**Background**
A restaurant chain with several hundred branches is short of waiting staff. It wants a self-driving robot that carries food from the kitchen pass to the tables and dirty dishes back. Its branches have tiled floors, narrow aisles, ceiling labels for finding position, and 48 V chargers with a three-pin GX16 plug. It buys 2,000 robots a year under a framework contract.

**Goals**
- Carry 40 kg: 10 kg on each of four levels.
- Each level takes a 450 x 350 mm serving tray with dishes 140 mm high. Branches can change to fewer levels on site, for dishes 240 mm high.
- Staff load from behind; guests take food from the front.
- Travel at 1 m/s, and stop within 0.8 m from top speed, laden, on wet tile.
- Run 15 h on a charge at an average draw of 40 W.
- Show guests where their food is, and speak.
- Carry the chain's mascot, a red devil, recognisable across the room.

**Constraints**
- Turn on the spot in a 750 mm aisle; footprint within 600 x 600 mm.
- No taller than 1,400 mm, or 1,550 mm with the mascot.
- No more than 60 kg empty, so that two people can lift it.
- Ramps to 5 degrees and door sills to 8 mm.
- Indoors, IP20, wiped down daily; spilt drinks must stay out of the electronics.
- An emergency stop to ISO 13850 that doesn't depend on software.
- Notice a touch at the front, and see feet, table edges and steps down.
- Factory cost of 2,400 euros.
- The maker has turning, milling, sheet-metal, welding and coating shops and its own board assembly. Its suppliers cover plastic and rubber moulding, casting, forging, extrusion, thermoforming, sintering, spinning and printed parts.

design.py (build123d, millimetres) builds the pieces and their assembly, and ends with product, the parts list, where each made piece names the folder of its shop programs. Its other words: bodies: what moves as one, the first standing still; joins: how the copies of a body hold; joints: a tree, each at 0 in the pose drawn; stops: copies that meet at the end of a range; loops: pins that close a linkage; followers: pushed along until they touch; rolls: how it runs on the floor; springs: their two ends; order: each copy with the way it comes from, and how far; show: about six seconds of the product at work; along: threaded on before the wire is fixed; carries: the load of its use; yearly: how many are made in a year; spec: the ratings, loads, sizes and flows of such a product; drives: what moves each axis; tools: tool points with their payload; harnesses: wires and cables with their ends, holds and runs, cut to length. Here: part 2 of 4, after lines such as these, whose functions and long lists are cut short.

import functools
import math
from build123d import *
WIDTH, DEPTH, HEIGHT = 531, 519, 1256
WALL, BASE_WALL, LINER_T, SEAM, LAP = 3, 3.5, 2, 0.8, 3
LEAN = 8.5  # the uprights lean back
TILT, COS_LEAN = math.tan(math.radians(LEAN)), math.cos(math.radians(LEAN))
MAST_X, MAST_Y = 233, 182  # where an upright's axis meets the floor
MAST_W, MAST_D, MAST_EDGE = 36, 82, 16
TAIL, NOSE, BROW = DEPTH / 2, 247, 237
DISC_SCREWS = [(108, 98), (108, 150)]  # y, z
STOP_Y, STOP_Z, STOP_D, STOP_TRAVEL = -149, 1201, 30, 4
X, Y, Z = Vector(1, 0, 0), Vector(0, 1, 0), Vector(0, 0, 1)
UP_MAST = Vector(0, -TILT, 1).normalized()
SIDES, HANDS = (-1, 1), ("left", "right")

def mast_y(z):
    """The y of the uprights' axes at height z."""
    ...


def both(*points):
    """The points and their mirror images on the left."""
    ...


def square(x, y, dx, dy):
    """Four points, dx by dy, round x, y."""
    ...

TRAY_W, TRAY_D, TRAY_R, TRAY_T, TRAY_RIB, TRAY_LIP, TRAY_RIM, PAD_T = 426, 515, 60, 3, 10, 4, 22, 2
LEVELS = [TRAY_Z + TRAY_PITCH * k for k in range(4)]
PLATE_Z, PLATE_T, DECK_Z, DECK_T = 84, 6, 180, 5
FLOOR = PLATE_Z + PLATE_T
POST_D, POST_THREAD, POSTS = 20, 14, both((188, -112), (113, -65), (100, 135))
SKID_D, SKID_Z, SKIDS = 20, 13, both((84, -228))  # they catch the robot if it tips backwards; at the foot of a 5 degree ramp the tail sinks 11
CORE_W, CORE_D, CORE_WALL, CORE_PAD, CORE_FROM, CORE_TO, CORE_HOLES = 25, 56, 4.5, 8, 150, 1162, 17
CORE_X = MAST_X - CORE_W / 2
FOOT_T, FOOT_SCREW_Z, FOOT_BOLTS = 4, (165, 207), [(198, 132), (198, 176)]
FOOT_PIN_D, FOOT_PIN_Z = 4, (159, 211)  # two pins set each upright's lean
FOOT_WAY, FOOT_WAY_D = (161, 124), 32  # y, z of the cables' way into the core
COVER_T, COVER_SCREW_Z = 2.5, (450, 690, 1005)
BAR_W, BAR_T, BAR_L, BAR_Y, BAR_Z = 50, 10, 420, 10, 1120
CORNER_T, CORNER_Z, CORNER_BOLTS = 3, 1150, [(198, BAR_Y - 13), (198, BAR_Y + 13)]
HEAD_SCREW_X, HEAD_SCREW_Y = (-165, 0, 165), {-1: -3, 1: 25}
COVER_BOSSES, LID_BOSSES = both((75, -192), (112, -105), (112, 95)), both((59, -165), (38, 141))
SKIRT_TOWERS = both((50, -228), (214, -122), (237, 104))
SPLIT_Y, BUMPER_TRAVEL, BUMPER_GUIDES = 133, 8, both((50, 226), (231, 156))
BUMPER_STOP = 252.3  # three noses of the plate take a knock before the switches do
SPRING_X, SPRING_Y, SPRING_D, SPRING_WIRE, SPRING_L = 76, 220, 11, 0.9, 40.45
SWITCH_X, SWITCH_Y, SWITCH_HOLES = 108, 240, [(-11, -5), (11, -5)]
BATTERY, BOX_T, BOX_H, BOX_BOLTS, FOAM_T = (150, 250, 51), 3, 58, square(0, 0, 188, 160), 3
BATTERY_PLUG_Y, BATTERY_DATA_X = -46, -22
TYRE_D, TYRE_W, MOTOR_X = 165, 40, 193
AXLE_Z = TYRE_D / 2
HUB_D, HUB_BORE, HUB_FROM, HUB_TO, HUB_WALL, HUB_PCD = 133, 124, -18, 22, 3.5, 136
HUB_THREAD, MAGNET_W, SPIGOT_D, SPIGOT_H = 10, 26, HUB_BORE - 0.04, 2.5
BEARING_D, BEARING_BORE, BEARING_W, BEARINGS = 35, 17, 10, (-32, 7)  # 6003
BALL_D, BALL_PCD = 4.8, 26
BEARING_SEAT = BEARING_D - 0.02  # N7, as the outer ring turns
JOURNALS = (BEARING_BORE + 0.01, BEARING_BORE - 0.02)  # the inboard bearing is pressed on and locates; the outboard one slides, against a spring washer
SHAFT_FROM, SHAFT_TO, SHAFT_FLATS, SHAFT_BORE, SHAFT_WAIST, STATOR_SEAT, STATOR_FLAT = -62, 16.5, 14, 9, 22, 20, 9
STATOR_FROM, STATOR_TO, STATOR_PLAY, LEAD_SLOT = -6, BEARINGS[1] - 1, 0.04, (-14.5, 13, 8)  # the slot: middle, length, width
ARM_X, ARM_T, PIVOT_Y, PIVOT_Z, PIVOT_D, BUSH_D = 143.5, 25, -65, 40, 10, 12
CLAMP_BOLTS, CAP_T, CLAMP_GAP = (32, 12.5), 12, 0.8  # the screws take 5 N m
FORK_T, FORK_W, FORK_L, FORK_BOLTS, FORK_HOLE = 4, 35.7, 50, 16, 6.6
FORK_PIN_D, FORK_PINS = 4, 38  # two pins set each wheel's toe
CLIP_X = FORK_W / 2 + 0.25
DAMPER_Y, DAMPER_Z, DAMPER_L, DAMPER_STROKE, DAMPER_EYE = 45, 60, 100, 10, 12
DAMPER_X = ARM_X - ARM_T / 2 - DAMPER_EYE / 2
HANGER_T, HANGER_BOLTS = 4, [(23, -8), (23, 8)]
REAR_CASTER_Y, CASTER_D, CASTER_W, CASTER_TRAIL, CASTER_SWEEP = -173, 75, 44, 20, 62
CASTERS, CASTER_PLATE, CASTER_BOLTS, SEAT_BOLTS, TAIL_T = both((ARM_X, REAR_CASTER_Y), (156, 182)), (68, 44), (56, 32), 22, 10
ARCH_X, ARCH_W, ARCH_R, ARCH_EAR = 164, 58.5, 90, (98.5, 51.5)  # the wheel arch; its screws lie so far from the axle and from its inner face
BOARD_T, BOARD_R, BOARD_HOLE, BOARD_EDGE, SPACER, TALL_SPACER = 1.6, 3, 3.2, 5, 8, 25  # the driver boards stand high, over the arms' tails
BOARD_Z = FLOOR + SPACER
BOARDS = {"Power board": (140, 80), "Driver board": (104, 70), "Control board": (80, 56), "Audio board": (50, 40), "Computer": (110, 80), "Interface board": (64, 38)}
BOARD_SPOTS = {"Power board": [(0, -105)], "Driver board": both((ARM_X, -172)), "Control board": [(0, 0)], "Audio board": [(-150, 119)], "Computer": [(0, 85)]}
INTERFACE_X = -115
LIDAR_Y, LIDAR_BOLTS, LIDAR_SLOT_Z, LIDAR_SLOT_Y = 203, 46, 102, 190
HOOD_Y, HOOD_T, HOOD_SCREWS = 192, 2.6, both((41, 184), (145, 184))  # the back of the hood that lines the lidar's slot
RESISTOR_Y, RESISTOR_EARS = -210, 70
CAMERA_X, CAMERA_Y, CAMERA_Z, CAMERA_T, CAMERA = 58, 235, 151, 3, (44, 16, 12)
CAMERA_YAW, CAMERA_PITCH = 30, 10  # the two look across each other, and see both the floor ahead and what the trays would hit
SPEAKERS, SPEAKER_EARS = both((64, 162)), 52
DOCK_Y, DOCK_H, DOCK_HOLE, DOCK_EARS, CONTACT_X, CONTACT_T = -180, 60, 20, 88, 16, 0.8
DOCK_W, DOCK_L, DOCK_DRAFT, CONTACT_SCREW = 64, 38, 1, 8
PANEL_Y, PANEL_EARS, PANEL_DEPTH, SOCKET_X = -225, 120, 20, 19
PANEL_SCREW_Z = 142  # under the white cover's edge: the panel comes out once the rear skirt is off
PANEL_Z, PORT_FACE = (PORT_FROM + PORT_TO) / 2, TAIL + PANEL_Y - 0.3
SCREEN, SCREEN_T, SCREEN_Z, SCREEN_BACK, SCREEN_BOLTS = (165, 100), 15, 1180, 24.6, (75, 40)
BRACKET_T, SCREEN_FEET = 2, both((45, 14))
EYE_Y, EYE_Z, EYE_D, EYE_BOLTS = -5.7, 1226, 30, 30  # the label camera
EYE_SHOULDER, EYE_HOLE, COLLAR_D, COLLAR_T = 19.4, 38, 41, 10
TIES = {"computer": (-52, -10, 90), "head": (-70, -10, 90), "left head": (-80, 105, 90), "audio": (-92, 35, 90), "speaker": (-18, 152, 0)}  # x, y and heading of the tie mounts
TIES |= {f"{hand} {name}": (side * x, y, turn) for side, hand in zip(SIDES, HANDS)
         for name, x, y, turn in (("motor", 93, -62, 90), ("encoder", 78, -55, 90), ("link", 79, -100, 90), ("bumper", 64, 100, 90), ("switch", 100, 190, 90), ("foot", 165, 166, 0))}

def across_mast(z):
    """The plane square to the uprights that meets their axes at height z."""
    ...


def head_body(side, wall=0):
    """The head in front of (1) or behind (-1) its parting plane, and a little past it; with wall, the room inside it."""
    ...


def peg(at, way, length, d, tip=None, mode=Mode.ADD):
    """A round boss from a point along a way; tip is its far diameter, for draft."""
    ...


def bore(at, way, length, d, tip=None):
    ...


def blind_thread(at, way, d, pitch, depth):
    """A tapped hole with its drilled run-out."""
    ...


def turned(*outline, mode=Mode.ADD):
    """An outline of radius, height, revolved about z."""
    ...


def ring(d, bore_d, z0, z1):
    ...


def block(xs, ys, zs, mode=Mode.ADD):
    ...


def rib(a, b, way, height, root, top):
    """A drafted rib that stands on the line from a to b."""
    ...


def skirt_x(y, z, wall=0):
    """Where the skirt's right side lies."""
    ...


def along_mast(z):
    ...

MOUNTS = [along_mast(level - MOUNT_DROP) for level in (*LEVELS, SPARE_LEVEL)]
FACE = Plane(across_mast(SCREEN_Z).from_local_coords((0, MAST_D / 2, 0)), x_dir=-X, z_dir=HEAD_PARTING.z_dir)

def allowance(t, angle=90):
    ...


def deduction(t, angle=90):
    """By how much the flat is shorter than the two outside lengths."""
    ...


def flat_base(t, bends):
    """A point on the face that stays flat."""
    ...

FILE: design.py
def folded(t, flat, bends=(), drilled=()):
    """The flat, drilled and bent. The face to the left of the last bend stays flat."""
    face = flat.face()
    for x, y, d, _ in drilled:
        face = (face - Face(Wire.make_circle(d / 2, Plane((x, y, 0))))).face()
    zones = []
    for a, b, angle in bends:
        a, b = Vector(a), Vector(b)
        half = (b - a).normalized().cross(Z) * allowance(t, angle) / 2
        axis = Axis(a - half + Z * (2 * t if angle > 0 else -t), (a - b) * angle)
        zones.append((a, b, half, axis, abs(angle), Face(Wire.make_polygon([a - half, a + half, b + half, b - half]))))
    panels = face.cut(*(zone[-1] for zone in zones)).faces() if zones else [face]

    def leaf(point):
        panel = min(panels, key=lambda p: p.distance_to(point))
        solids = [Solid.extrude(panel, Z * t)]
        for a, b, half, axis, angle, _ in zones:
            if panel.distance_to((a + b) / 2 - half) < 1e-3:
                solids.append(Solid.revolve(Face(Wire.make_polygon([a - half, b - half, b - half + Z * t, a - half + Z * t])), angle, axis))
                solids += [s.translate(half * -2).rotate(axis, angle) for s in leaf((a + b) / 2 + half)]
        return solids

    with BuildPart() as part:
        add(leaf(flat_base(t, bends)))
    return part.part


def outline(*corners):
    """A face through corners x, y; a third number rounds that corner."""
    face = Face(Wire.make_polygon([c[:2] for c in corners]))
    for x, y, *radius in corners:
        if radius:
            face = face.fillet_2d(radius[0], [face.vertices().sort_by_distance((x, y))[0]])
    return face


def symmetric(*corners):
    """An outline from its right half, rear to front."""
    return outline(*corners, *((-x, *rest) for x, *rest in corners[::-1]))


def holes(points, d):
    add([Face(Wire.make_circle(d / 2, Plane((x, y, 0)))) for x, y in points], mode=Mode.SUBTRACT)


def board_holes(name, x=0, y=0):
    return square(x, y, *(size - 2 * BOARD_EDGE for size in BOARDS[name]))


STANDOFFS = [p for name, spots in BOARD_SPOTS.items() if name != "Driver board" for p in board_holes(name, *spots[0])]
TALL_STANDOFFS = [p for spot in BOARD_SPOTS["Driver board"] for p in board_holes("Driver board", *spot)]
CASTER_SCREWS = [p for spot in CASTERS for p in square(*spot, *CASTER_BOLTS)]
FORK_SCREWS, TOE_PINS = (both(*((ARM_X, PIVOT_Y + v * apart / 2) for v in SIDES)) for apart in (FORK_BOLTS, FORK_PINS))
SEAT_SCREWS = [(0, v * SEAT_BOLTS / 2) for v in SIDES]
SPEAKER_SCREWS = [(x, y + v * SPEAKER_EARS / 2) for x, y in SPEAKERS for v in SIDES]
SWITCH_SCREWS = [(side * SWITCH_X + x, SWITCH_Y + y) for side in SIDES for x, y in SWITCH_HOLES]
DOCK_SCREWS, RESISTOR_SCREWS = both((DOCK_EARS / 2, DOCK_Y)), both((RESISTOR_EARS / 2, RESISTOR_Y))
ARCH_SCREWS = both(*((ARCH_X + ARCH_EAR[1], v * ARCH_EAR[0]) for v in SIDES))
LIDAR_SCREWS, LIDAR_PINS = square(0, LIDAR_Y, LIDAR_BOLTS, LIDAR_BOLTS), both((LIDAR_BOLTS / 2, LIDAR_Y))


def sheet_bottom_plate():
    with BuildSketch() as flat:
        add(symmetric((110, -243, 60), (186, -226, 40), (214, -184, 40), (225, -125, 20), (225, -90, 6), (164, -90, 12), (164, -34, 4), (102, -34, 8), (102, 67, 8), (164, 67, 4),
                      (164, 90, 12), (246, 90, 6), (246, 170, 20), (232, 205, 30), (175, 244, 40),
                      (134, 244, 2), (134, BUMPER_STOP, 2), (100, BUMPER_STOP, 2), (100, 244, 2), (30, 244, 2), (30, BUMPER_STOP, 2)))
        holes(POSTS, 6.6)
        holes(SKIDS, 6.6)
        holes(COVER_BOSSES, 13)  # the driver's way to the cover's screws
        with Locations(*CASTERS[::2]):  # the arms' tails rise through these with their casters
            Circle(48, mode=Mode.SUBTRACT)
            RectangleRounded(ARM_T + 8, 74, 4, align=(Align.CENTER, Align.MIN), mode=Mode.SUBTRACT)
        holes([(x + 12 * math.cos(k * math.pi / 3) * (k < 6), y + 12 * math.sin(k * math.pi / 3)) for x, y in SPEAKERS for k in range(7)], 8)
        holes([(0, DOCK_Y)], DOCK_HOLE)
        with Locations((0, BATTERY_PLUG_Y)):
            RectangleRounded(62, 20, 4, mode=Mode.SUBTRACT)
        with Locations(*both((SPRING_X - 6, SPRING_Y + 20), (SPRING_X + 6, SPRING_Y + 20))):  # they leave a tongue for each bumper spring
            Rectangle(6, 40, mode=Mode.SUBTRACT)
    tapped = ((FORK_SCREWS + both(*FOOT_BOLTS), 6), ([(x, y) for x, y in CASTER_SCREWS if y > 0] + BOX_BOLTS + BUMPER_GUIDES, 5),
              (SKIRT_TOWERS + DOCK_SCREWS + ARCH_SCREWS + HOOD_SCREWS + RESISTOR_SCREWS, 4), (STANDOFFS + TALL_STANDOFFS + SPEAKER_SCREWS + SWITCH_SCREWS, 3))
    plain = ((LIDAR_SCREWS, 3.4), (LIDAR_PINS, 3.1), (TOE_PINS, FORK_PIN_D))
    return PLATE_T, flat.sketch, [], [(*p, d, True) for points, d in tapped for p in points] + [(*p, d, False) for points, d in plain for p in points]


def make_bottom_plate():
    return folded(*sheet_bottom_plate())


def camera_plane(side):
    """The middle of a stereo camera's front; z looks out, y is up."""
    look = Y.rotate(Axis.X, CAMERA_PITCH).rotate(Axis.Z, side * CAMERA_YAW)
    return Plane((side * CAMERA_X, CAMERA_Y, CAMERA_Z), x_dir=Z.cross(look), z_dir=look)


CAMERA_DROP = (DECK_Z - camera_plane(1).offset(-CAMERA[2]).origin.Z) / camera_plane(1).y_dir.Z


def camera_seat(side):
    """Under the deck, at the corner of a camera's bracket; x runs back along its foot."""
    plane = camera_plane(side)
    return Plane(plane.from_local_coords((0, CAMERA_DROP, -CAMERA[2])), x_dir=Z.cross(plane.x_dir), z_dir=-Z)


def hanger_plane(side):
    """Under the deck, at the face that a damper's upper eye bears on; x is outward."""
    return Plane((side * (ARM_X - ARM_T / 2), DAMPER_Y, DECK_Z), x_dir=X * side, z_dir=-Z)


CAMERA_BOLTS = [(16, -12), (16, 12)]
CAMERA_FEET = [tuple(camera_seat(side).from_local_coords(p))[:2] for side in SIDES for p in CAMERA_BOLTS]
HANGER_SCREWS = [tuple(hanger_plane(side).from_local_coords(p))[:2] for side in SIDES for p in HANGER_BOLTS]


def core_screws(z):
    """y, z of the two screws that enter a core at that height."""
    return [tuple(across_mast(z).from_local_coords((0, v * CORE_HOLES, 0)))[1:] for v in SIDES]


def sheet_upper_deck():
    less, side, rear = deduction(DECK_T), CORE_X - FOOT_T, PANEL_Y
    tip, ear, x0, x1, y0, y1 = side + 40 - less, rear - 52 + less, PANEL_EARS / 2 - 9, PANEL_EARS / 2 + 9, 122, 182
    with BuildSketch() as flat:
        add(symmetric((x0, rear + 20, 3), (x0, ear, 3), (x1, ear, 3), (x1, rear + 15, 3), (150, rear + 15, 40), (202, -150, 30), (202, -95, 8), (163, -75, 10), (163, 85, 10), (side - 15, 105, 8),
                      (side - 15, y0, 3), (tip, y0, 5), (tip, y1, 5), (150, y1, 20), (110, 220, 20)))
        with Locations((0, -10)):  # boards and computer lift out through this
            RectangleRounded(146, 280, 14, mode=Mode.SUBTRACT)
        holes(POSTS, 6.6)
        holes(both(*((side + z - DECK_Z - less, y) for y, z in core_screws(FOOT_SCREW_Z[1]))), 6.6)
        holes(COVER_BOSSES, 5)
        holes(HANGER_SCREWS, 5)
    x, y = side - less / 2, rear + less / 2
    bends = [((x, y0), (x, y1), 90), ((-x, y1), (-x, y0), 90), ((x0, y), (x1, y), -90), ((-x1, y), (-x0, y), -90)]
    return DECK_T, flat.sketch, bends, [(*p, 4, True) for p in LID_BOSSES + both((PANEL_EARS / 2, rear - (DECK_Z + DECK_T - PANEL_SCREW_Z) + less))] + [(*p, 3, True) for p in CAMERA_FEET]


def make_upper_deck():
    return folded(*sheet_upper_deck())


FOOT_Y, FOOT_Z = 130, 150  # the origin of a foot's flat


def sheet_left_foot():
    """A web on the core, a sole on the bottom plate and a gusset at the rear."""
    less, rear, y0, y1 = deduction(FOOT_T), 104, 120, 189
    sole, gusset = FLOOR - 34 + less, rear - 34 + less
    with BuildSketch() as flat:
        add(outline((y0, sole, 5), (y1, sole, 5), (y1, 165, 10), (179, 221, 5), (116, 221, 8), (116, 176, 2), (gusset, 176, 8), (gusset, 103, 5), (y0, 103, 3)))
        holes([p for z in FOOT_SCREW_Z for p in core_screws(z)], 6.6)
        holes([(y, FLOOR - (CORE_X - x) + less) for x, y in FOOT_BOLTS], 6.6)
        holes([FOOT_WAY], FOOT_WAY_D)
    z, y = FLOOR + less / 2 - FOOT_Z, rear + less / 2 - FOOT_Y
    pins = [(mast_y(height) - FOOT_Y, height - FOOT_Z, FOOT_PIN_D, False) for height in FOOT_PIN_Z]
    return FOOT_T, flat.sketch.translate((-FOOT_Y, -FOOT_Z)), [((y0 - FOOT_Y, z), (y1 - FOOT_Y, z), 90), ((y, 176 - FOOT_Z), (y, 103 - FOOT_Z), 90)], pins


def sheet_right_foot():
    t, flat, bends, pins = sheet_left_foot()
    return t, flat.mirror(Plane.YZ), [((-b[0], b[1]), (-a[0], a[1]), angle) for a, b, angle in bends], [(-x, *rest) for x, *rest in pins]


def make_left_foot():
    return folded(*sheet_left_foot())


def make_right_foot():
    return folded(*sheet_right_foot())


def sheet_battery_box():
    less, side, end, half = deduction(BOX_T), BATTERY[0] / 2 + 1 + BOX_T, BATTERY[1] / 2 + 1 + BOX_T, 115
    rim = side + BOX_H - less
    lip = lambda x: rim + x - (side - BOX_T) - less
    with BuildSketch() as flat:
        add(symmetric((40, -end - 30 + less, 5), (40, -half, 3), (lip(103), -half, 5), (lip(103), half, 5), (40, half, 3), (40, end + 30 - less, 5)))
        holes([(math.copysign(lip(abs(x)), x), y) for x, y in BOX_BOLTS], 5.8)
    lines = [((40, end - less / 2), (-40, end - less / 2), 90), ((rim - less / 2, -half), (rim - less / 2, half), -90), ((side - less / 2, -half), (side - less / 2, half), 90)]
    return BOX_T, flat.sketch, [((s * a[0], s * a[1]), (s * b[0], s * b[1]), angle) for a, b, angle in lines for s in SIDES], []


def make_battery_box():
    return folded(*sheet_battery_box())


def foam_outline():
    with BuildSketch() as flat:
        RectangleRounded(130, 30, 3)
    return flat.sketch


def make_battery_pad():
    with BuildPart() as pad:
        extrude(foam_outline(), FOAM_T)
    return pad.part


def sheet_pivot_bracket():
    less = deduction(FORK_T)
    line, eye = FORK_W / 2 - less / 2, FORK_W / 2 + PLATE_Z - PIVOT_Z - less
    with BuildSketch() as flat:
        add(symmetric((line + 14, -FORK_L / 2, 5), (eye + 11, -11, 6), (eye + 11, 11, 6), (line + 14, FORK_L / 2, 5)))
    drilled = [(s * x, s * y, d, False) for s in SIDES for x, y, d in ((eye, 0, PIVOT_D), (0, FORK_BOLTS / 2, FORK_HOLE), (0, FORK_PINS / 2, FORK_PIN_D))]
    return FORK_T, flat.sketch, [((s * line, -s * FORK_L / 2), (s * line, s * FORK_L / 2), 90) for s in SIDES], drilled


def make_pivot_bracket():
    return folded(*sheet_pivot_bracket())


def sheet_caster_seat():
    """Under an arm's tail; a rear caster is bolted to it."""
    with BuildSketch() as flat:
        RectangleRounded(*CASTER_PLATE, 5)
    return PLATE_T, flat.sketch, [], [(*p, 5, True) for p in square(0, 0, *CASTER_BOLTS)] + [(*p, 6.6, False) for p in SEAT_SCREWS]


SEAT_SINK = 13.44  # for ISO 10642 M6


def make_caster_seat():
    with BuildPart() as seat:
        add(folded(*sheet_caster_seat()))
        for x, y in SEAT_SCREWS:
            bore((x, y, 0), Z, (SEAT_SINK - 6.6) / 2, SEAT_SINK, 6.6)
    return seat.part


def angle_sheet(t, width, foot, leg, foot_holes=(), leg_holes=(), tapped=(), angle=90):
    """An angle with its outside corner on the y axis, its foot along x and its leg bent up. Holes are the distance from the corner, y, diameter."""
    less = deduction(t, angle)
    with BuildSketch() as flat:
        with Locations(((foot + less - leg) / 2, 0)):
            RectangleRounded(foot + leg - less, width, 4)
        for x, y, d in (*foot_holes, *((less - z, y, d) for z, y, d in leg_holes)):
            holes([(x, y)], d)
    return t, flat.sketch, [((less / 2, width / 2), (less / 2, -width / 2), angle)], [(*hole, True) for hole in tapped]


def sheet_damper_bracket():
    return angle_sheet(HANGER_T, 32, 32, 30, leg_holes=[(DECK_Z - DAMPER_Z - DAMPER_L, 0, 6.2)], tapped=[(*p, 4) for p in HANGER_BOLTS])


def make_damper_bracket():
    return folded(*sheet_damper_bracket())


def sheet_camera_bracket():
    return angle_sheet(CAMERA_T, CAMERA[0] - 4, 22, CAMERA_DROP + 5, [(*p, 3.4) for p in CAMERA_BOLTS], [(CAMERA_DROP, v * 15, 3.4) for v in SIDES], angle=90 - CAMERA_PITCH)


def make_camera_bracket():
    return folded(*sheet_camera_bracket())


def sheet_corner_bracket():
    t, flat, bends, _ = angle_sheet(CORNER_T, BAR_W, 33, 31, foot_holes=[(CORE_X - x, y - BAR_Y, 5.5) for x, y in CORNER_BOLTS])
    with BuildSketch() as slotted:  # slots, so that one bracket serves both leaning uprights
        add(flat)
        with Locations(*((deduction(t) - (CORNER_Z - BAR_Z - BAR_T), v * CORE_HOLES * COS_LEAN) for v in SIDES)):
            SlotCenterToCenter(2 * CORE_HOLES * TILT, 5.5, mode=Mode.SUBTRACT)
    return t, slotted.sketch, bends, []


def make_corner_bracket():
    return folded(*sheet_corner_bracket())


SCREEN_SEAT = FACE.offset(SCREEN_BACK - MAST_D / 2)


def sheet_screen_bracket():
    """A web behind the screen, a foot on the crossbar and a level shelf for the label camera."""
    low, high = ((z - SCREEN_SEAT.origin.Z) / COS_LEAN for z in (BAR_Z + BAR_T, EYE_Z))
    under, over = deduction(BRACKET_T, 90 + LEAN), deduction(BRACKET_T, 90 - LEAN)
    foot = lambda y: low + under - (SCREEN_SEAT.from_local_coords((0, low)).Y - y)
    shelf = lambda y: high - over + SCREEN_SEAT.from_local_coords((0, high)).Y - y
    with BuildSketch() as flat:
        add(symmetric((54, foot(6), 4), (54, 30, 6), (22, 30, 3), (22, shelf(EYE_Y - 18), 4)))
        RectangleRounded(62, 30, 4, mode=Mode.SUBTRACT)
        holes(square(0, 0, *SCREEN_BOLTS) + both((EYE_BOLTS / 2, shelf(EYE_Y))), 3.4)
        holes([(x, foot(y)) for x, y in SCREEN_FEET], 4.5)
    return BRACKET_T, flat.sketch, [((-54, low + under / 2), (54, low + under / 2), -90 - LEAN), ((22, high - over / 2), (-22, high - over / 2), LEAN - 90)], []


def make_screen_bracket():
    return folded(*sheet_screen_bracket())


CONTACT_LEG = Plane((0, -DOCK_L / 2 - CONTACT_T, -CONTACT_T), x_dir=X, z_dir=-Y.rotate(Axis.X, DOCK_DRAFT))  # on the dock block: the outside of the contacts' legs
CONTACT_SCREWS = both((CONTACT_X, CONTACT_SCREW))


def sheet_dock_contact():
    """A plain pad; its leading edge turns up into a leg that is screwed to the block's back, and the other into a 6.3 mm tab for a push-on terminal."""
    less, back = deduction(CONTACT_T, 90 - DOCK_DRAFT), CONTACT_LEG.origin.Y
    tab, leg = 10 - deduction(CONTACT_T) / 2, back + less / 2
    with BuildSketch() as flat:
        add(symmetric((10, back + less - CONTACT_SCREW - 5, 2), (10, 7, 2), (3.15, 7, 0.5), (3.15, tab + 14, 1)))
        holes([(0, back + less - CONTACT_SCREW)], 3.2)
    return CONTACT_T, flat.sketch, [((-10, leg), (10, leg), 90 - DOCK_DRAFT), ((3.15, tab), (-3.15, tab), 90)], []


def make_dock_contact():
    return folded(*sheet_dock_contact())


def dock_body(wall=0):
    with BuildPart() as body:
        with BuildSketch(Plane.XY.offset(wall)):
            RectangleRounded(DOCK_W - 2 * wall, DOCK_L - 2 * wall, 6 - wall)
        extrude(amount=DOCK_H, taper=-DOCK_DRAFT)
        fillet(body.edges().group_by(Axis.Z)[0], 1)
    return body.part


def make_dock_block(drilled=True):
    with BuildPart() as dock:
        add(dock_body())
        with BuildSketch(Plane.XY.offset(DOCK_H)):
            RectangleRounded(DOCK_EARS + 14, 44, 10)
            holes(both((DOCK_EARS / 2, 0)), 4.5)
        extrude(amount=-WALL)
        add(dock_body(COVER_T), mode=Mode.SUBTRACT)
        for x, height in CONTACT_SCREWS:
            add(rib((x, 1.5 - DOCK_L / 2, 1.5), (x, 9 - DOCK_L / 2, 1.5), Z, height + 1, 5.2, 4.9))
            block((x - 3.3, x + 3.3), (8.8, 10.4), (0, COVER_T), Mode.SUBTRACT)
            if drilled:
                bore(CONTACT_LEG.from_local_coords((x, height)), -CONTACT_LEG.z_dir, 11, 2.3)
    return dock.part


def make_post():
    height, r = DECK_Z - FLOOR, POST_D / 2
    with BuildPart() as post:
        turned((0, 0), (r - 0.5, 0), (r, 0.5), (r, height - 0.5), (r - 0.5, height), (0, height))
        blind_thread((0, 0, 0), Z, 6, 1, POST_THREAD)
        blind_thread((0, 0, height), -Z, 6, 1, POST_THREAD)
    return post.part


def make_tail_skid():
    """Catches the robot if it tips backwards; its foot is the lower end"""
    height, r = PLATE_Z - SKID_Z, SKID_D / 2
    with BuildPart() as skid:
        turned((0, 0), (r - 5, 0), (r - 1.5, 1.5), (r, 5), (r, height - 0.5), (r - 0.5, height), (0, height))
        blind_thread((0, 0, height), -Z, 6, 1, POST_THREAD)
    return skid.part


def crossbar_holes():
    """x, y and size of the tapped holes."""
    shells = [(x, y) for x in HEAD_SCREW_X for y in HEAD_SCREW_Y.values()]
    return [(x, y - BAR_Y, d) for points, d in ((both(*CORNER_BOLTS), 5), (shells + SCREEN_FEET, 4), (board_holes("Interface board", INTERFACE_X, BAR_Y), 3)) for x, y in points]


def make_crossbar():
    with BuildPart() as bar:
        with BuildSketch():
            Rectangle(BAR_L, BAR_W)
            for x, y, d in crossbar_holes():
                holes([(x, y)], d)
        extrude(amount=BAR_T)
    return bar.part


# ---- Suspension
ARM_TOP, ARM_SEAT, ARM_THREAD = SHAFT_FLATS / 2 - CLAMP_GAP, BEARING_BORE + 0.06, 14
ARM_PIVOT, ARM_EYE, ARM_TAIL = (-PIVOT_Y, PIVOT_Z - AXLE_Z), (-DAMPER_Y, DAMPER_Z - AXLE_Z), (-REAR_CASTER_Y, FLOOR - AXLE_Z)
TAIL_FACE = (-27, 22)  # the caster seat's face, from the caster's axis


def arm_outline(stock=0):
    """About the axle: x to the rear, y up; stock is left under the tail for milling."""
    (px, py), (ex, ey), (tx, ty) = ARM_PIVOT, ARM_EYE, ARM_TAIL
    start, end = (tx + x for x in TAIL_FACE)
    return outline((-24, ARM_TOP, 2), (-24, ey + 11, 6), (ex - 11, ey + 11, 10), (ex - 11, ey - 11, 10), (10, ey - 11, 20), (px - 10, py - 12, 15), (px + 18, py - 12, 15),
                   (start - 30, ey + 3, 20), (start - stock, ty - stock), (end, ty - stock), (end, ty + TAIL_T, 2), (start - 20, ty + TAIL_T, 10), (px + 22, ey, 20), (24, ey + 8, 8), (24, ARM_TOP, 2))


def make_swing_arm():
    with BuildPart() as arm:
        extrude(arm_outline(), ARM_T / 2, both=True)
        block((-ARM_SEAT / 2, ARM_SEAT / 2), (-SHAFT_FLATS / 2, ARM_TOP), (-ARM_T / 2, ARM_T / 2), Mode.SUBTRACT)
        bore((*ARM_PIVOT, ARM_T / 2), -Z, ARM_T, BUSH_D)
        bore((*ARM_EYE, ARM_T / 2), -Z, ARM_T, 6)
        for _, x in SEAT_SCREWS:
            bore((ARM_TAIL[0] + x, ARM_TAIL[1], 0), Y, TAIL_T, 6)
        for x, z in square(0, 0, *CLAMP_BOLTS):
            blind_thread((x, ARM_TOP, z), -Y, 6, 1, ARM_THREAD)
    return arm.part


def sheet_axle_cap():
    with BuildSketch() as flat:
        RectangleRounded(48, ARM_T, 3)
    return CAP_T, flat.sketch, [], [(*p, 6.6, False) for p in square(0, 0, *CLAMP_BOLTS)]


def make_axle_cap():
    return folded(*sheet_axle_cap())


PIN_D, PIN_END, CLIP_GROOVE = PIVOT_D - 0.04, CLIP_X + 3.6, (8, 1.3)  # groove for DIN 6799 8, 0.25 wider than the standard


def make_pivot_pin():
    r, (d, width) = PIN_D / 2, CLIP_GROOVE
    half = [(r, CLIP_X), (d / 2, CLIP_X), (d / 2, CLIP_X + width), (r, CLIP_X + width), (r, PIN_END - 0.5), (r - 0.5, PIN_END), (0, PIN_END)]
    with BuildPart() as pin:
        turned(*((x, -z) for x, z in half[::-1]), *half)
    return pin.part


# ---- Hub motor: z outward along the axle, x up
GATE_W, GATE_Y = 18, HUB_D / 2 + 0.5  # the flat where a casting is gated
LUGS = [(HUB_PCD / 2 * math.cos(k * math.pi / 3), HUB_PCD / 2 * math.sin(k * math.pi / 3)) for k in range(6)]


def hub_body():
    with BuildPart() as body:
        peg((0, 0, HUB_FROM), Z, HUB_TO - HUB_FROM, HUB_D + 0.7, HUB_D - 0.7)
        for x, y in LUGS:  # they take the cover's screws and key the tyre
            peg((x, y, HUB_FROM), Z, HUB_TO - HUB_FROM, 8.4, 7)
        block((-GATE_W / 2, GATE_W / 2), (HUB_BORE / 2, GATE_Y), (HUB_FROM, HUB_FROM + 2.4))
    return body.part


def make_hub_shell(cast=False):
    seat, floor = BEARINGS[1], HUB_TO - HUB_WALL
    with BuildPart() as shell:
        add(hub_body())
        turned((0, HUB_FROM), (HUB_BORE / 2 - 0.3, HUB_FROM), (HUB_BORE / 2 - 1.1, floor - 1.5), (HUB_BORE / 2 - 2.6, floor), (22, floor), (21.4, seat), (BEARING_D / 2 - 0.3, seat),
               (BEARING_D / 2 - 0.7, seat + BEARING_W - 0.4), (15, seat + BEARING_W - 0.4), (14.8, floor + 0.5), (0, floor + 0.5), mode=Mode.SUBTRACT)
        add([rib((21, 0, floor), (58, 0, floor), -Z, 2.5, 3, 2.6).rotate(Axis.Z, 30 + 60 * k) for k in range(6)])
        if not cast:
            add(ring(HUB_BORE, HUB_BORE - 10, HUB_FROM, MAGNET_W / 2), mode=Mode.SUBTRACT)
            bore((0, 0, HUB_FROM), Z, 0.5, HUB_BORE + 1, HUB_BORE)
            bore((0, 0, seat), Z, BEARING_W, BEARING_SEAT)
            bore((0, 0, seat), Z, 0.5, BEARING_SEAT + 1, BEARING_SEAT)
            for x, y in LUGS:
                blind_thread((x, y, HUB_FROM), Z, 4, 0.7, HUB_THREAD)
    return shell.part


def make_hub_cover(cast=False):
    seat, back, top, rim, stock = BEARINGS[0], HUB_FROM - 3, HUB_FROM + SPIGOT_H, SPIGOT_D / 2, 0.4 * cast
    with BuildPart() as cover:
        with BuildSketch(Plane.XY.offset(back)):
            Circle(HUB_D / 2)
            with Locations(*LUGS):
                Circle(5)
            Rectangle(GATE_W, GATE_Y, align=(Align.CENTER, Align.MIN))
            Circle(20, mode=Mode.SUBTRACT)
            holes(LUGS, 4.5)
        extrude(amount=3)
        turned((rim - 3.5, HUB_FROM), (rim + stock * 1.3, HUB_FROM), (rim + stock, top), (rim - 3.3, top))
        turned((13, seat - 3), (21.4, seat - 3), (22, back), (22, top), (BEARING_SEAT / 2 - stock * 0.7, top), (BEARING_SEAT / 2 - stock * 2, seat + stock), (13, seat + stock))
        if not cast:
            bore((0, 0, top), -Z, 0.5, BEARING_SEAT + 1, BEARING_SEAT)
    return cover.part


def make_tyre():
    r, middle = TYRE_D / 2, HUB_FROM + TYRE_W / 2
    with BuildPart() as tyre:
        with BuildSketch(Plane.XZ) as section:
            with BuildLine():
                tread = ThreePointArc((r - 1.2, HUB_FROM), (r, middle), (r - 1.2, HUB_FROM + TYRE_W))
                Polyline(tread @ 1, (60, HUB_FROM + TYRE_W), (60, HUB_FROM), tread @ 0)
            make_face()
            fillet(section.vertices().group_by(Axis.X)[-1], 4)
        revolve(axis=Axis.Z)
        add(hub_body(), mode=Mode.SUBTRACT)
    return tyre.part


def make_wheel_shaft():
    r, end = (d / 2 for d in JOURNALS)
    waist, seat, shoulder = SHAFT_WAIST / 2, (STATOR_SEAT - STATOR_PLAY) / 2, BEARINGS[0] + BEARING_W
    with BuildPart() as shaft:
        turned((0, SHAFT_FROM), (r - 0.5, SHAFT_FROM), (r, SHAFT_FROM + 0.5), (r, shoulder), (waist, shoulder), (waist, STATOR_FROM), (seat, STATOR_FROM), (seat, STATOR_TO),
               (end, STATOR_TO), (end, SHAFT_TO - 0.5), (end - 0.5, SHAFT_TO), (0, SHAFT_TO))
        bore((0, 0, SHAFT_FROM), Z, LEAD_SLOT[0] - SHAFT_FROM, SHAFT_BORE)
        bore((0, 0, SHAFT_FROM), Z, 1, SHAFT_BORE + 2, SHAFT_BORE)
        with BuildSketch(Plane.YZ):  # the leads' way into the bore
            with Locations((0, LEAD_SLOT[0])):
                SlotOverall(*LEAD_SLOT[1:], rotation=90)
        extrude(amount=waist, both=True, mode=Mode.SUBTRACT)
        for xs in ((SHAFT_FLATS / 2, r), (-r, -SHAFT_FLATS / 2)):
            block(xs, (-r, r), (SHAFT_FROM, SHAFT_FROM + ARM_T), Mode.SUBTRACT)
        block((STATOR_FLAT, waist), (-r, r), (STATOR_FROM, STATOR_TO), Mode.SUBTRACT)
    return shaft.part


def make_bumper_spring():
    with BuildPart() as spring:
        turned((SPRING_D / 2 - SPRING_WIRE, 0), (SPRING_D / 2, 0), (SPRING_D / 2, SPRING_L), (SPRING_D / 2 - SPRING_WIRE, SPRING_L))
    return spring.part


# ---- Circuit boards
def bare_board(name):
    with BuildPart() as board:
        with BuildSketch():
            RectangleRounded(*BOARDS[name], BOARD_R)
            holes(board_holes(name), BOARD_HOLE)
        extrude(amount=BOARD_T)
    return board.part


def make_power_board():
    return bare_board("Power board")


def make_driver_board():
    return bare_board("Driver board")


def make_control_board():
    return bare_board("Control board")


def make_audio_board():
    return bare_board("Audio board")


def make_interface_board():
    return bare_board("Interface board")


# ---- Bought units
ENCODER_SCREWS = [(-24, -14), (-24, 14)]
TEETH, POLES, YOKE_BORE = 27, 30, 119
HALL_PITCH = 120 / (POLES / 2)


def make_stator():
    """Wound teeth on a carrier with a flatted bore."""
    with BuildPart() as stator:
        turned((STATOR_SEAT / 2, STATOR_FROM), (15, STATOR_FROM), (15, -2), (37, -2), (37, -11), (42, -11), (42, 11), (37, 11), (37, 2), (15, 2), (15, STATOR_TO), (STATOR_SEAT / 2, STATOR_TO))
        block((STATOR_FLAT + 0.03, 12), (-5, 5), (STATOR_FROM, STATOR_TO))
        with BuildSketch():
            Circle(57.5)
            Circle(54, mode=Mode.SUBTRACT)
            with PolarLocations(56, TEETH, 180 / TEETH):
                Rectangle(6, 2.5, mode=Mode.SUBTRACT)
        extrude(amount=11, both=True)
        with PolarLocations(48, TEETH):
            Box(13, 8.5, 29)
        block((33, 38), (-5, 5), (-14, -2))  # the leads leave here
        for x, y in ENCODER_SCREWS:
            bore((x, y, -2), Z, 4, 3)
    return stator.part


def make_magnet_ring():
    with BuildPart() as rotor:
        add(ring(HUB_BORE - 0.06, YOKE_BORE, -MAGNET_W / 2, MAGNET_W / 2))
        with BuildSketch():
            Circle(60)
            Circle(58, mode=Mode.SUBTRACT)
            with PolarLocations(58, POLES):
                Rectangle(5, 2.5, mode=Mode.SUBTRACT)
        extrude(amount=12, both=True)
    return rotor.part


def make_encoder_ring():
    return ring(56, 44.1, 0, 2.5)


def make_encoder_head():
    with BuildPart() as head:
        block((-28, -20), (-18, 18), (-4, -2))
        block((-33, -22), (-8, 8), (-14.8, -2))
        extrude(Plane.XY.offset(-14.8) * outline((-30, -8), (-30, 8), (-53, 14), (-56, 14), (-57.6, 0), (-56, -14), (-53, -14)), 1.2, dir=-Z)
        with Locations((0, 0, -13)), PolarLocations(56, 3, 180 - HALL_PITCH, 3 * HALL_PITCH):  # Hall sensors at the magnets' ends, 120 electrical degrees apart
            Box(1.5, 4, 3.6)
        for x, y in ENCODER_SCREWS:
            bore((x, y, -4), Z, 2, 3.2)
    return head.part


SEAL_HOLES = [(1.85, 4), (-2.3, 3)]  # x and diameter, for the motor's and the encoder's leads


def make_lead_seal():
    with BuildPart() as seal:
        with BuildSketch():
            Circle(SHAFT_BORE / 2 + 0.35)
            for x, d in SEAL_HOLES:
                holes([(x, 0)], d)
        extrude(amount=6)
    return seal.part


def make_preload_washer():
    """Bowed 0.4 higher than its gap."""
    with BuildPart() as washer:
        with BuildSketch(Plane.YZ):
            with Locations((0, 55)):
                Circle(55)
                Circle(54.7, mode=Mode.SUBTRACT)
        extrude(amount=12, both=True)
        add(ring(22, 17.3, -1, 3), mode=Mode.INTERSECT)
    return washer.part


def make_grommet(hole, t):
    r = hole / 2
    with BuildPart() as grommet:
        turned((r - 3, -2), (r - 0.5, -2), (r + 1, 0), (r, 0), (r, t), (r + 2, t), (r + 1, t + 2), (r - 3, t + 2))
    return grommet.part


def make_inner_ring():
    with BuildPart() as inner:
        add(ring(22.8, BEARING_BORE, 0, BEARING_W))
        with Locations((0, 0, BEARING_W / 2)):
            Torus(BALL_PCD / 2, BALL_D / 2 + 0.05, mode=Mode.SUBTRACT)
    return inner.part


def make_outer_ring():
    """With its seals and its row of balls"""
    with BuildPart() as outer:
        add(ring(BEARING_D, 23.1, 0, BEARING_W))
        with Locations((0, 0, BEARING_W / 2)):
            Torus(BALL_PCD / 2, BALL_D / 2)
    return outer.part


def open_ring(d, bore_d, t, gap):
    with BuildPart() as clip:
        add(ring(d, bore_d, 0, t))
        block((0, d), (-gap / 2, gap / 2), (0, t), Mode.SUBTRACT)
    return clip.part


def make_pivot_bush():
    with BuildPart() as bush:
        turned((PIVOT_D / 2 + 0.01, -10), (BUSH_D / 2 + 0.03, -10), (BUSH_D / 2 + 0.03, 0), (9, 0), (9, 1), (PIVOT_D / 2 + 0.01, 1))
    return bush.part


def damper_eye(z):
    peg((0.1 - DAMPER_EYE / 2, 0, z), X, DAMPER_EYE - 0.2, 16)
    bore((-DAMPER_EYE, 0, z), X, 2 * DAMPER_EYE, 8.05)

def make_damper_body():
    with BuildPart() as body:
        turned((0, -5), (5, -5), (5, -13), (14, -13), (14, -15), (9, -15), (9, -61), (3.05, -61), (3.05, -42 - DAMPER_STROKE), (7, -42 - DAMPER_STROKE), (7, DAMPER_STROKE - 36), (0, DAMPER_STROKE - 36))
        damper_eye(0)
    return body.part


def make_damper_rod():
    with BuildPart() as rod:
        turned((0, -36), (6.95, -36), (6.95, -42), (3, -42), (3, -78), (14, -78), (14, -80), (5, -80), (5, 5 - DAMPER_L), (0, 5 - DAMPER_L))
        damper_eye(-DAMPER_L)
    return rod.part


def make_damper_spring():
    return ring(26, 22, 0, 63)


def make_caster_plate():
    with BuildPart() as plate:
        with BuildSketch():
            RectangleRounded(*CASTER_PLATE, 5)
            holes(square(0, 0, *CASTER_BOLTS), 5.5)
        extrude(amount=-2.5)
        turned((0, -2), (15, -2), (15, -5), (4, -5), (4, -30), (5.5, -30), (5.5, -33), (0, -33))
    return plate.part


CASTER_AXLE = Vector(0, -CASTER_TRAIL, CASTER_D / 2 - PLATE_Z)


def make_caster_fork():
    """The body between the two wheels."""
    _, y, z = CASTER_AXLE
    with BuildPart() as fork:
        peg((0, 0, -5.05), -Z, 2.45, 30)
        extrude(Plane.YZ * outline((9, -7), (-12, -7), (y - 14, z - 11, 9), (y + 10, z - 11, 9), (9, -38, 6)), 8, both=True)
        turned((0, -5), (4.05, -5), (4.05, -29.95), (5.55, -29.95), (5.55, -33.5), (0, -33.5), mode=Mode.SUBTRACT)
        bore(CASTER_AXLE - X * 8, X, 16, 8.08)
    return fork.part


def make_caster_wheel():
    """Both wheels and their axle, which turn as one"""
    with BuildPart() as wheel:
        r, w = CASTER_D / 2, CASTER_W / 2
        half = [(0, w), (9, w), (9, w - 2), (r - 8, w - 2), (r - 8, w), (r, w), (r, 9), (8, 9), (8, 8.2), (4, 8.2)]
        turned(*half, *((x, -z) for x, z in half[::-1]))
        fillet(wheel.edges().filter_by(GeomType.CIRCLE).group_by(SortBy.RADIUS)[-1], 4)
    return wheel.part


def make_battery():
    with BuildPart() as pack:
        Box(*BATTERY, align=(Align.CENTER, Align.CENTER, Align.MIN))
        fillet(pack.edges(), 4)
        block((-12, 12), (BATTERY_PLUG_Y - 6, BATTERY_PLUG_Y + 6), (BATTERY[2], BATTERY[2] + 8))  # XT60 socket
        block((BATTERY_DATA_X - 5, BATTERY_DATA_X + 5), (BATTERY_PLUG_Y - 3, BATTERY_PLUG_Y + 3), (BATTERY[2], BATTERY[2] + 8))  # data socket
    return pack.part


def make_brake_resistor():
    with BuildPart() as resistor:
        with BuildSketch():
            RectangleRounded(RESISTOR_EARS + 10, 26, 2)
            holes(both((RESISTOR_EARS / 2, 0)), 4.5)
        extrude(amount=2)
        block((-28, 28), (-13, 13), (2, 14))
    return resistor.part


# The computer's sockets: x, y, plug, and whether the row of pins runs along x
COMPUTER_PORTS = {"power": (-30, -34, "JST XH 2", True), "serial": (0, -34, "JST PH 3", True), "fan": (30, -34, "JST PH 2", True), "audio": (-49, 10, "JST PH 3", False),
                  "left camera": (-28, 34, "JST GH 4", True), "lidar": (0, 34, "JST PH 4", True), "right camera": (28, 34, "JST GH 4", True),
                  "screen": (49, -12, "JST GH 4", False), "labels": (49, 10, "JST GH 5", False)}


def make_computer():
    with BuildPart() as computer:
        add(bare_board("Computer"))
        block((-26, 26), (-22, 22), (BOARD_T, 7))
        with Locations((0, 0, 11.5)), GridLocations(5, 0, 11, 1):
            Box(1.6, 44, 9)
        for x, y, _, level in COMPUTER_PORTS.values():
            with Locations((x, y, BOARD_T + 3)):
                Box(*((11, 5) if level else (5, 11)), 6)
    return computer.part


def make_fan():
    with BuildPart() as fan:
        with BuildSketch():
            RectangleRounded(40, 40, 3)
            Circle(19, mode=Mode.SUBTRACT)
            Circle(9)
        extrude(amount=10)
        with Locations((0, 0, 9.25)), PolarLocations(14, 4, 45):
            Box(12, 2, 1.5)
        add([ring(d + 1, d - 1, 8.5, 10) for d in (25, 31)])  # finger guard
        with Locations((0, 0, 4)), PolarLocations(13, 7):
            Box(10, 8, 0.8, rotation=(35, 0, 0))
    return fan.part


def make_lidar():
    with BuildPart() as lidar:
        with BuildSketch():
            RectangleRounded(60, 60, 8)
        extrude(amount=20)
        turned((0, 20), (27, 20), (24, 38), (25, 38), (25, 40), (23, 42), (0, 42))
        for x, y in LIDAR_SCREWS:
            bore((x, y - LIDAR_Y, 0), Z, 8, 3)
        for x, _ in LIDAR_PINS:
            peg((x, 0, 0), -Z, 3, 3)
    return lidar.part


def make_stereo_camera():
    with BuildPart() as camera:
        with BuildSketch():
            RectangleRounded(*CAMERA[:2], 5)
        extrude(amount=-CAMERA[2])
        for x, d in ((-13, 8), (0, 5), (13, 8)):
            bore((x, 0, 0), -Z, 1, d)
        for v in SIDES:
            bore((v * 15, 0, -CAMERA[2]), Z, 6, 3)
        block((CAMERA[0] / 2, CAMERA[0] / 2 + 1), (-2.5, 2.5), (-10, -2))  # socket
    return camera.part


def make_label_camera():
    top = HEIGHT - EYE_Z
    with BuildPart() as camera:
        with BuildSketch():
            RectangleRounded(40, 34, 4)
        extrude(amount=EYE_SHOULDER)
        turned((0, EYE_SHOULDER), (EYE_D / 2, EYE_SHOULDER), (EYE_D / 2, top - 0.5), (EYE_D / 2 - 0.5, top), (7, top), (5, top - 1), (0, top - 1))
        block((20, 24), (-5, 5), (4.5, 9.5))
        for v in SIDES:
            bore((v * EYE_BOLTS / 2, 0, 0), Z, 6, 3)
    return camera.part


def make_touchscreen():
    with BuildPart() as screen:
        with BuildSketch():
            RectangleRounded(*SCREEN, 2)
        extrude(amount=SCREEN_T - 2.6)
        with BuildSketch():
            RectangleRounded(154, 86, 1)
        extrude(amount=SCREEN_T)
        for x, y in square(0, 0, *SCREEN_BOLTS):
            bore((x, y, 0), Z, 6, 3)
        for x in (-20, 20):
            block((x - 5, x + 5), (-3, 3), (-4, 0))
    return screen.part


def make_antenna():
    with BuildPart() as antenna:
        block((-20, 20), (-5, 5), (0, 0.8))
    return antenna.part


def make_speaker():
    with BuildPart() as speaker:
        with BuildSketch():
            Circle(20)
            SlotOverall(SPEAKER_EARS + 9, 9, rotation=90)
            holes([(0, v * SPEAKER_EARS / 2) for v in SIDES], 3.4)
        extrude(amount=2)
        turned((0, 2), (19, 2), (12, 10), (12, 17), (0, 17))
        turned((0, 0), (17, 0), (5, 6), (0, 5), mode=Mode.SUBTRACT)
    return speaker.part


def make_bumper_switch():
    with BuildPart() as switch:
        with BuildSketch():
            RectangleRounded(28, 16, 2)
            holes(SWITCH_HOLES, 3.2)
        extrude(amount=10)
        bore((0, 8, 5), -Y, 3, 4.1)
        bore((0, 6, 5), -Y, BUMPER_TRAVEL + 3, 6.1)
    return switch.part


def make_switch_plunger():
    with BuildPart() as plunger:
        turned((0, 4), (3, 4), (3, 6), (2, 6), (2, 19.8), (0.6, 20.72), (0, 20.72))
    return plunger.part


STOP_TABS = 7


def make_stop_switch():
    with BuildPart() as switch:
        turned((0, -34), (7.5, -34), (7.5, -12), (8, -12), (8, 0), (11, 0), (11, 5), (4.05, 5), (4.05, 2), (5.55, 2), (5.55, -STOP_TRAVEL), (0, -STOP_TRAVEL))
        for x, y in square(0, 0, STOP_TABS, STOP_TABS):  # a pair for each contact
            block((x - 0.25, x + 0.25), (y - 1.4, y + 1.4), (-41, -34))
    return switch.part


def make_stop_button():
    with BuildPart() as button:
        with BuildSketch(Plane.XZ):
            add(outline((0, 0), (5.5, 0), (5.5, 2), (4, 2), (4, 9.5), (12, 9.5), (12, 6), (STOP_D / 2, 6), (STOP_D / 2, 15, 4), (0, 17)))
        revolve(axis=Axis.Z)
    return button.part


def make_panel_nut():
    with BuildPart() as nut:
        with BuildSketch():
            RegularPolygon(9.5, 6, major_radius=False)
            Circle(8, mode=Mode.SUBTRACT)
        extrude(amount=3)
    return nut.part


def make_ring_nut():
    with BuildPart() as nut:
        add(ring(20, 16, 0, 3))
        block((-10, 10), (-1.2, 1.2), (0, 1.2), Mode.SUBTRACT)
    return nut.part


def make_charge_socket():
    with BuildPart() as socket:
        turned((0, -14), (6.5, -14), (6.5, -9), (8, -9), (8, 0), (9.5, 0), (9.5, 1.5), (7.8, 1.5), (7.8, 7), (6.3, 7), (6.3, -3), (0, -3))
        with Locations((0, 0, 1)), PolarLocations(3.4, 3, 90):
            Cylinder(1.2, 8)
    return socket.part


def make_power_switch():
    with BuildPart() as switch:
        block((-9.5, 9.5), (-6.35, 6.35), (-11, 0))
        block((-10.5, 10.5), (-7.5, 7.5), (0, 2))
        extrude(Plane.XZ * outline((-8.3, 2), (8.3, 2), (8.3, 5), (0, 3), (-8.3, 3)), 5, both=True)
        extrude(Plane.XZ * symmetric((9.4, -8), (10.1, -COVER_T - 0.05)), 2, both=True)  # its barbs
        for x in (-3.5, 3.5):
            block((x - 0.4, x + 0.4), (-2.4, 2.4), (-17, -11))
    return switch.part


def make_tie_mount():
    with BuildPart() as mount:
        block((-7, 7), (-7, 7), (0, 1.5))
        block((-5, 5), (-3, 3), (1.5, 5))
        block((-2, 2), (-3, 3), (1.5, 3.5), Mode.SUBTRACT)
    return mount.part


def make_trivet():
    with BuildPart() as trivet:
        with BuildSketch():
            RectangleRounded(175, 160, 12)
        extrude(amount=42)
        bore((0, 0, 42), -Z, 12, 130)
    return trivet.part


def make_pot():
    with BuildPart() as pot:
        with BuildSketch(Plane.XZ):
            add(outline((0, 0), (54, 0, 8), (80, 32, 20), (80, 52), (83, 52), (83, 56), (50, 74, 40), (11, 78), (15, 90, 3), (0, 90)))
        revolve(axis=Axis.Z)
    return pot.part


# ---- Standard parts
def socket_recess(top, across, depth):
    extrude(Face(Wire.make_polygon([Vector(across / math.sqrt(3), 0, top).rotate(Axis.Z, 60 * k) for k in range(6)])), depth, dir=-Z, mode=Mode.SUBTRACT)


def shank(d, length):
    return (0, -length), (0.39 * d, -length), (d / 2, 0.12 * d - length)


@functools.cache
def button_screw(d, length):
    """ISO 7380"""
    head, high, key = {3: (5.7, 1.65, 2), 4: (7.6, 2.2, 2.5), 5: (9.5, 2.75, 3), 6: (10.5, 3.3, 4)}[d]
    with BuildPart() as screw:
        turned(*shank(d, length), (d / 2, 0), (head / 2, 0), (head / 2, 0.15 * high), (0.42 * head, 0.55 * high), (0.25 * head, high), (0, high))
        socket_recess(high, key, 0.6 * high)
    return screw.part


@functools.cache
def cap_screw(d, length):
    """ISO 4762"""
    head, key = {4: (7, 3), 6: (10, 5)}[d]
    with BuildPart() as screw:
        turned(*shank(d, length), (d / 2, 0), (head / 2, 0), (head / 2, 0.9 * d), (0.45 * head, d), (0, d))
        socket_recess(d, key, 0.55 * d)
    return screw.part


@functools.cache
def sunk_screw(d, length):
    """ISO 10642"""
    with BuildPart() as screw:
        turned(*shank(d, length), (d / 2, -0.62 * d), (1.12 * d, 0), (0, 0))
        socket_recess(0, {4: 2.5, 6: 4}[d], 0.45 * d)
    return screw.part


@functools.cache
def tapping_screw(d, length):
    high = 0.83 * d
    with BuildPart() as screw:
        turned((0, -length), (0.1 * d, -length), (d / 2, 0.8 * d - length), (d / 2, 0), (0.95 * d, 0), (0.95 * d, 0.58 * high), (0.63 * d, high), (0, high))
        for turn in (0, 90):
            with Locations((0, 0, high)):
                Box(d, 0.25 * d, high, rotation=(0, 0, turn), mode=Mode.SUBTRACT)
    return screw.part


@functools.cache
def shoulder_screw(d, length, thread, reach, head, high):
    """The origin is the face of its shoulder."""
    with BuildPart() as screw:
        turned(*shank(thread, reach), (thread / 2, 0), (d / 2, 0), (d / 2, length), (head / 2, length), (head / 2, length + high), (0, length + high))
        socket_recess(length + high, d / 2, high / 2)
    return screw.part


def make_lock_nut():
    with BuildPart() as nut:
        with BuildSketch():
            RegularPolygon(5, 6, major_radius=False)
        extrude(amount=5.2)
        peg((0, 0, 5.2), Z, 1.8, 9.4, 8)
        bore((0, 0, 0), Z, 7, 6)
    return nut.part


def make_spacer(height=SPACER):
    with BuildPart() as spacer:
        with BuildSketch():
            RegularPolygon(2.75, 6, major_radius=False)
        extrude(amount=height)
        peg((0, 0, 0), -Z, 6, 3)
        bore((0, 0, height), -Z, 6, 3)
    return spacer.part


# ---- Where the copies stand; left before right
def at(point, z=Z, x=None):
    return Plane(point, x_dir=x, z_dir=z).location


def level(points, z, way=Z):
    return [at((x, y, z), way) for x, y in points]


def within(frames, *places):
    return [frame * place for frame in frames for place in places]


def lift(z):
    return Location((0, 0, z))


MOTORS = [at((side * MOTOR_X, 0, AXLE_Z), X * side, Z) for side in SIDES]
ARMS = [at((side * ARM_X, 0, AXLE_Z), -X, -Y) for side in SIDES]
PIVOTS = [at((side * ARM_X, PIVOT_Y, PIVOT_Z), X * -side, Z) for side in SIDES]
CAPS = [at((side * ARM_X, 0, AXLE_Z + SHAFT_FLATS / 2), Z, Y) for side in SIDES]
DAMPERS = [Location((side * DAMPER_X, DAMPER_Y, DAMPER_Z + DAMPER_L)) for side in SIDES]
SWIVELS = [Location((x, y, PLATE_Z)) for x, y in CASTERS]
MASTS = [at((side * MAST_X, MAST_Y, 0), UP_MAST, X * side) for side in SIDES]
CAMERAS = [camera_plane(side).location * Rot(Z=90 - 90 * side) for side in SIDES]  # both sockets face inward
SWITCHES = [Location((side * SWITCH_X, SWITCH_Y, FLOOR)) for side in SIDES]
PANEL, STOP = at((0, PANEL_Y, PANEL_Z), -Y, X), at((0, STOP_Y, STOP_Z), -Y, X)
DOCK_Z, BOX_Z, BAR_TOP = PLATE_Z - DOCK_H, PLATE_Z - BOX_H, BAR_Z + BAR_T
PAD_GAP = (BOX_H - BOX_T - BATTERY[2]) / 2
BATTERY_Z = BOX_Z + BOX_T + PAD_GAP
DISH = (-45, -35, LEVELS[-1] + PAD_T)
INTERFACE_HOLES = board_holes("Interface board", INTERFACE_X, BAR_Y)
DISC_SEATS = [at((side * (skirt_x(y, z) - BASE_WALL - 0.08), y, z), X * -side) for side in SIDES for y, z in DISC_SCREWS]


def plug_seat(x, y, z):
    """Where a screw well comes out of the head; x points down the slope."""
    point, normal = head_body(-1).find_intersection_points(Axis((x, -TAIL, z), Y))[0]
    return at(point, -Y, (normal.X, 0, normal.Z))


def in_cores(stations, out):
    """Pairs of screws in the cores' inner walls, their heads so far out."""
    return within(MASTS, *(at((-CORE_W / 2 - out, v * CORE_HOLES, s), -X) for s in stations for v in SIDES))


PLACES = {
    "Bottom plate": [lift(PLATE_Z)],
    "Standoff": level(STANDOFFS, FLOOR), "Tall standoff": level(TALL_STANDOFFS, FLOOR),
    "Caster seat": SWIVELS[::2], "Seat screw": within(SWIVELS[::2], *level(SEAT_SCREWS, 0, -Z)),
    "Caster plate": SWIVELS, "Caster fork": SWIVELS, "Caster wheel": within(SWIVELS, at(CASTER_AXLE, X)),
    "Caster screw": level(CASTER_SCREWS, PLATE_Z - 2.5, -Z),
    "Pivot bracket": [at((side * ARM_X, PIVOT_Y, PLATE_Z), -Z, X) for side in SIDES],
    "Pivot screw": level(FORK_SCREWS, PLATE_Z - FORK_T, -Z), "Toe pin": level(TOE_PINS, FLOOR, -Z),
    "Swing arm": ARMS, "Pivot pin": PIVOTS,
    "Pivot bush": within(PIVOTS, *(at((0, 0, v * ARM_T / 2), Z * v) for v in SIDES)),
    "Pivot clip": within(PIVOTS, *(at((0, 0, v * CLIP_X), Z * v, X) for v in SIDES)),
    "Axle cap": CAPS, "Cap screw": within(CAPS, *level(square(0, 0, *CLAMP_BOLTS), CAP_T)),
    **{name: MOTORS for name in ("Wheel shaft", "Stator", "Magnet ring", "Encoder head", "Hub shell", "Hub cover", "Tyre")},
    "Encoder ring": within(MOTORS, lift(HUB_FROM)), "Lead seal": within(MOTORS, lift(SHAFT_FROM + 1)),
    "Encoder screw": within(MOTORS, *level(ENCODER_SCREWS, -4, -Z)),
    "Bearing inner ring": within(MOTORS, *map(lift, BEARINGS)), "Bearing outer ring": within(MOTORS, *map(lift, BEARINGS)),
    "Preload washer": within(MOTORS, lift(STATOR_TO)), "Hub screw": within(MOTORS, *level(LUGS, HUB_FROM - 3, -Z)),
    "Damper body": DAMPERS, "Damper rod": DAMPERS, "Damper spring": within(DAMPERS, lift(-78)),
    "Damper screw": [at((side * (ARM_X - ARM_T / 2), DAMPER_Y, z), X * -side) for side in SIDES for z in (DAMPER_Z, DAMPER_Z + DAMPER_L)],
    "Damper nut": [at((side * (ARM_X - ARM_T / 2 + HANGER_T), DAMPER_Y, DAMPER_Z + DAMPER_L), X * side, Y) for side in SIDES],
    "Damper bracket": [hanger_plane(side).location for side in SIDES],
    "Damper bracket screw": level(HANGER_SCREWS, DECK_Z + DECK_T),
    "Battery box": [lift(BOX_Z)], "Battery": [lift(BATTERY_Z)],
    "Battery pad": [Location((0, y, z + (PAD_GAP - FOAM_T) / 2)) for z in (BOX_Z + BOX_T, PLATE_Z - PAD_GAP) for y in (-95, 95)],
    "Battery box screw": level(BOX_BOLTS, PLATE_Z - BOX_T, -Z),
    "Dock block": [Location((0, DOCK_Y, DOCK_Z))], "Grommet": [Location((0, DOCK_Y, PLATE_Z))],
    "Dock contact": [Location((side * CONTACT_X, DOCK_Y, DOCK_Z - CONTACT_T)) for side in SIDES],
    "Contact screw": within([Location((0, DOCK_Y, DOCK_Z)) * CONTACT_LEG.location], *level(CONTACT_SCREWS, 0)),
    "Dock screw": level(DOCK_SCREWS, PLATE_Z - WALL, -Z),
    "Post": level(POSTS, FLOOR), "Post screw": level(POSTS, PLATE_Z, -Z), "Deck screw": level(POSTS, DECK_Z + DECK_T),
    "Tail skid": level(SKIDS, SKID_Z), "Skid screw": level(SKIDS, FLOOR),
    "Left foot": [at((-CORE_X, FOOT_Y, FOOT_Z), X, Y)], "Right foot": [at((CORE_X, FOOT_Y, FOOT_Z), -X, -Y)],
    "Foot screw": level(both(*FOOT_BOLTS), FLOOR + FOOT_T), "Foot grommet": [at((side * CORE_X, *FOOT_WAY), X * -side) for side in SIDES],
    **{name: [Location((x, y, FLOOR + TALL_SPACER if name == "Driver board" else BOARD_Z)) for x, y in spots] for name, spots in BOARD_SPOTS.items()},
    "Board screw": level(STANDOFFS, BOARD_Z + BOARD_T) + level(TALL_STANDOFFS, FLOOR + TALL_SPACER + BOARD_T),
    "Fan": [Location((*BOARD_SPOTS["Computer"][0], BOARD_Z + 16))],
    "Lidar": [Location((0, LIDAR_Y, FLOOR))], "Lidar screw": level(LIDAR_SCREWS, PLATE_Z, -Z),
    "Speaker": [Location((x, y, FLOOR)) for x, y in SPEAKERS], "Speaker screw": level(SPEAKER_SCREWS, FLOOR + 2),
    "Bumper switch": SWITCHES, "Switch plunger": within(SWITCHES, at((0, 0, 5), Y)), "Switch screw": level(SWITCH_SCREWS, FLOOR + 10),
    "Tie mount": [Location((x, y, FLOOR), turn) for x, y, turn in TIES.values()],
    "Brake resistor": [Location((0, RESISTOR_Y, FLOOR))], "Resistor screw": level(RESISTOR_SCREWS, FLOOR + 2),
    "Wheel arch": [at((side * ARCH_X, 0, FLOOR), X * side, Y * side) for side in SIDES], "Arch screw": level(ARCH_SCREWS, FLOOR + 2.57),
    "Lidar hood": [Location()], "Hood screw": level(HOOD_SCREWS, FLOOR + 2.56),
    "Upper deck": [lift(DECK_Z)],
    "Stereo camera": CAMERAS, "Camera bracket": [camera_seat(side).location for side in SIDES],
    "Camera screw": within(CAMERAS, *level(both((15, 0)), -CAMERA[2] - CAMERA_T, -Z)),
    "Camera bracket screw": level(CAMERA_FEET, DECK_Z - CAMERA_T, -Z),
    "Rear panel": [PANEL], "Panel screw": within([PANEL], *level(both((PANEL_EARS / 2, PANEL_SCREW_Z - PANEL_Z)), COVER_T)),
    "Power switch": [PANEL * Location((-SOCKET_X, 0, COVER_T))], "Charge socket": [PANEL * Location((SOCKET_X, 0, COVER_T))], "Socket nut": [PANEL * Location((SOCKET_X, 0, -3))],
    "Upright core": MASTS, "Inner upright cover": MASTS, "Outer upright cover": MASTS,
    "Core bush": within(MASTS, at((0, 0, along_mast(CORE_FROM)), -Z, X), lift(along_mast(CORE_TO))),
    "Foot pin": within(MASTS, *(at((FOOT_T - CORE_W / 2, 0, along_mast(z)), -X) for z in FOOT_PIN_Z)),
    "Lower core screw": in_cores([along_mast(FOOT_SCREW_Z[0])], FOOT_T), "Upper core screw": in_cores([along_mast(FOOT_SCREW_Z[1])], FOOT_T + DECK_T),
    "Upright cover screw": in_cores([along_mast(z) for z in COVER_SCREW_Z], COVER_T),
    "Blanking cover": within(MASTS, at((-MAST_W / 2, 0, MOUNTS[-1]), X, Y)),
    **{name: [Location()] for name in ("Base cover", "Base lid", "Rear skirt", "Bumper", "Left disc", "Right disc", "Front head shell", "Rear head shell", "Left horn", "Right horn")},
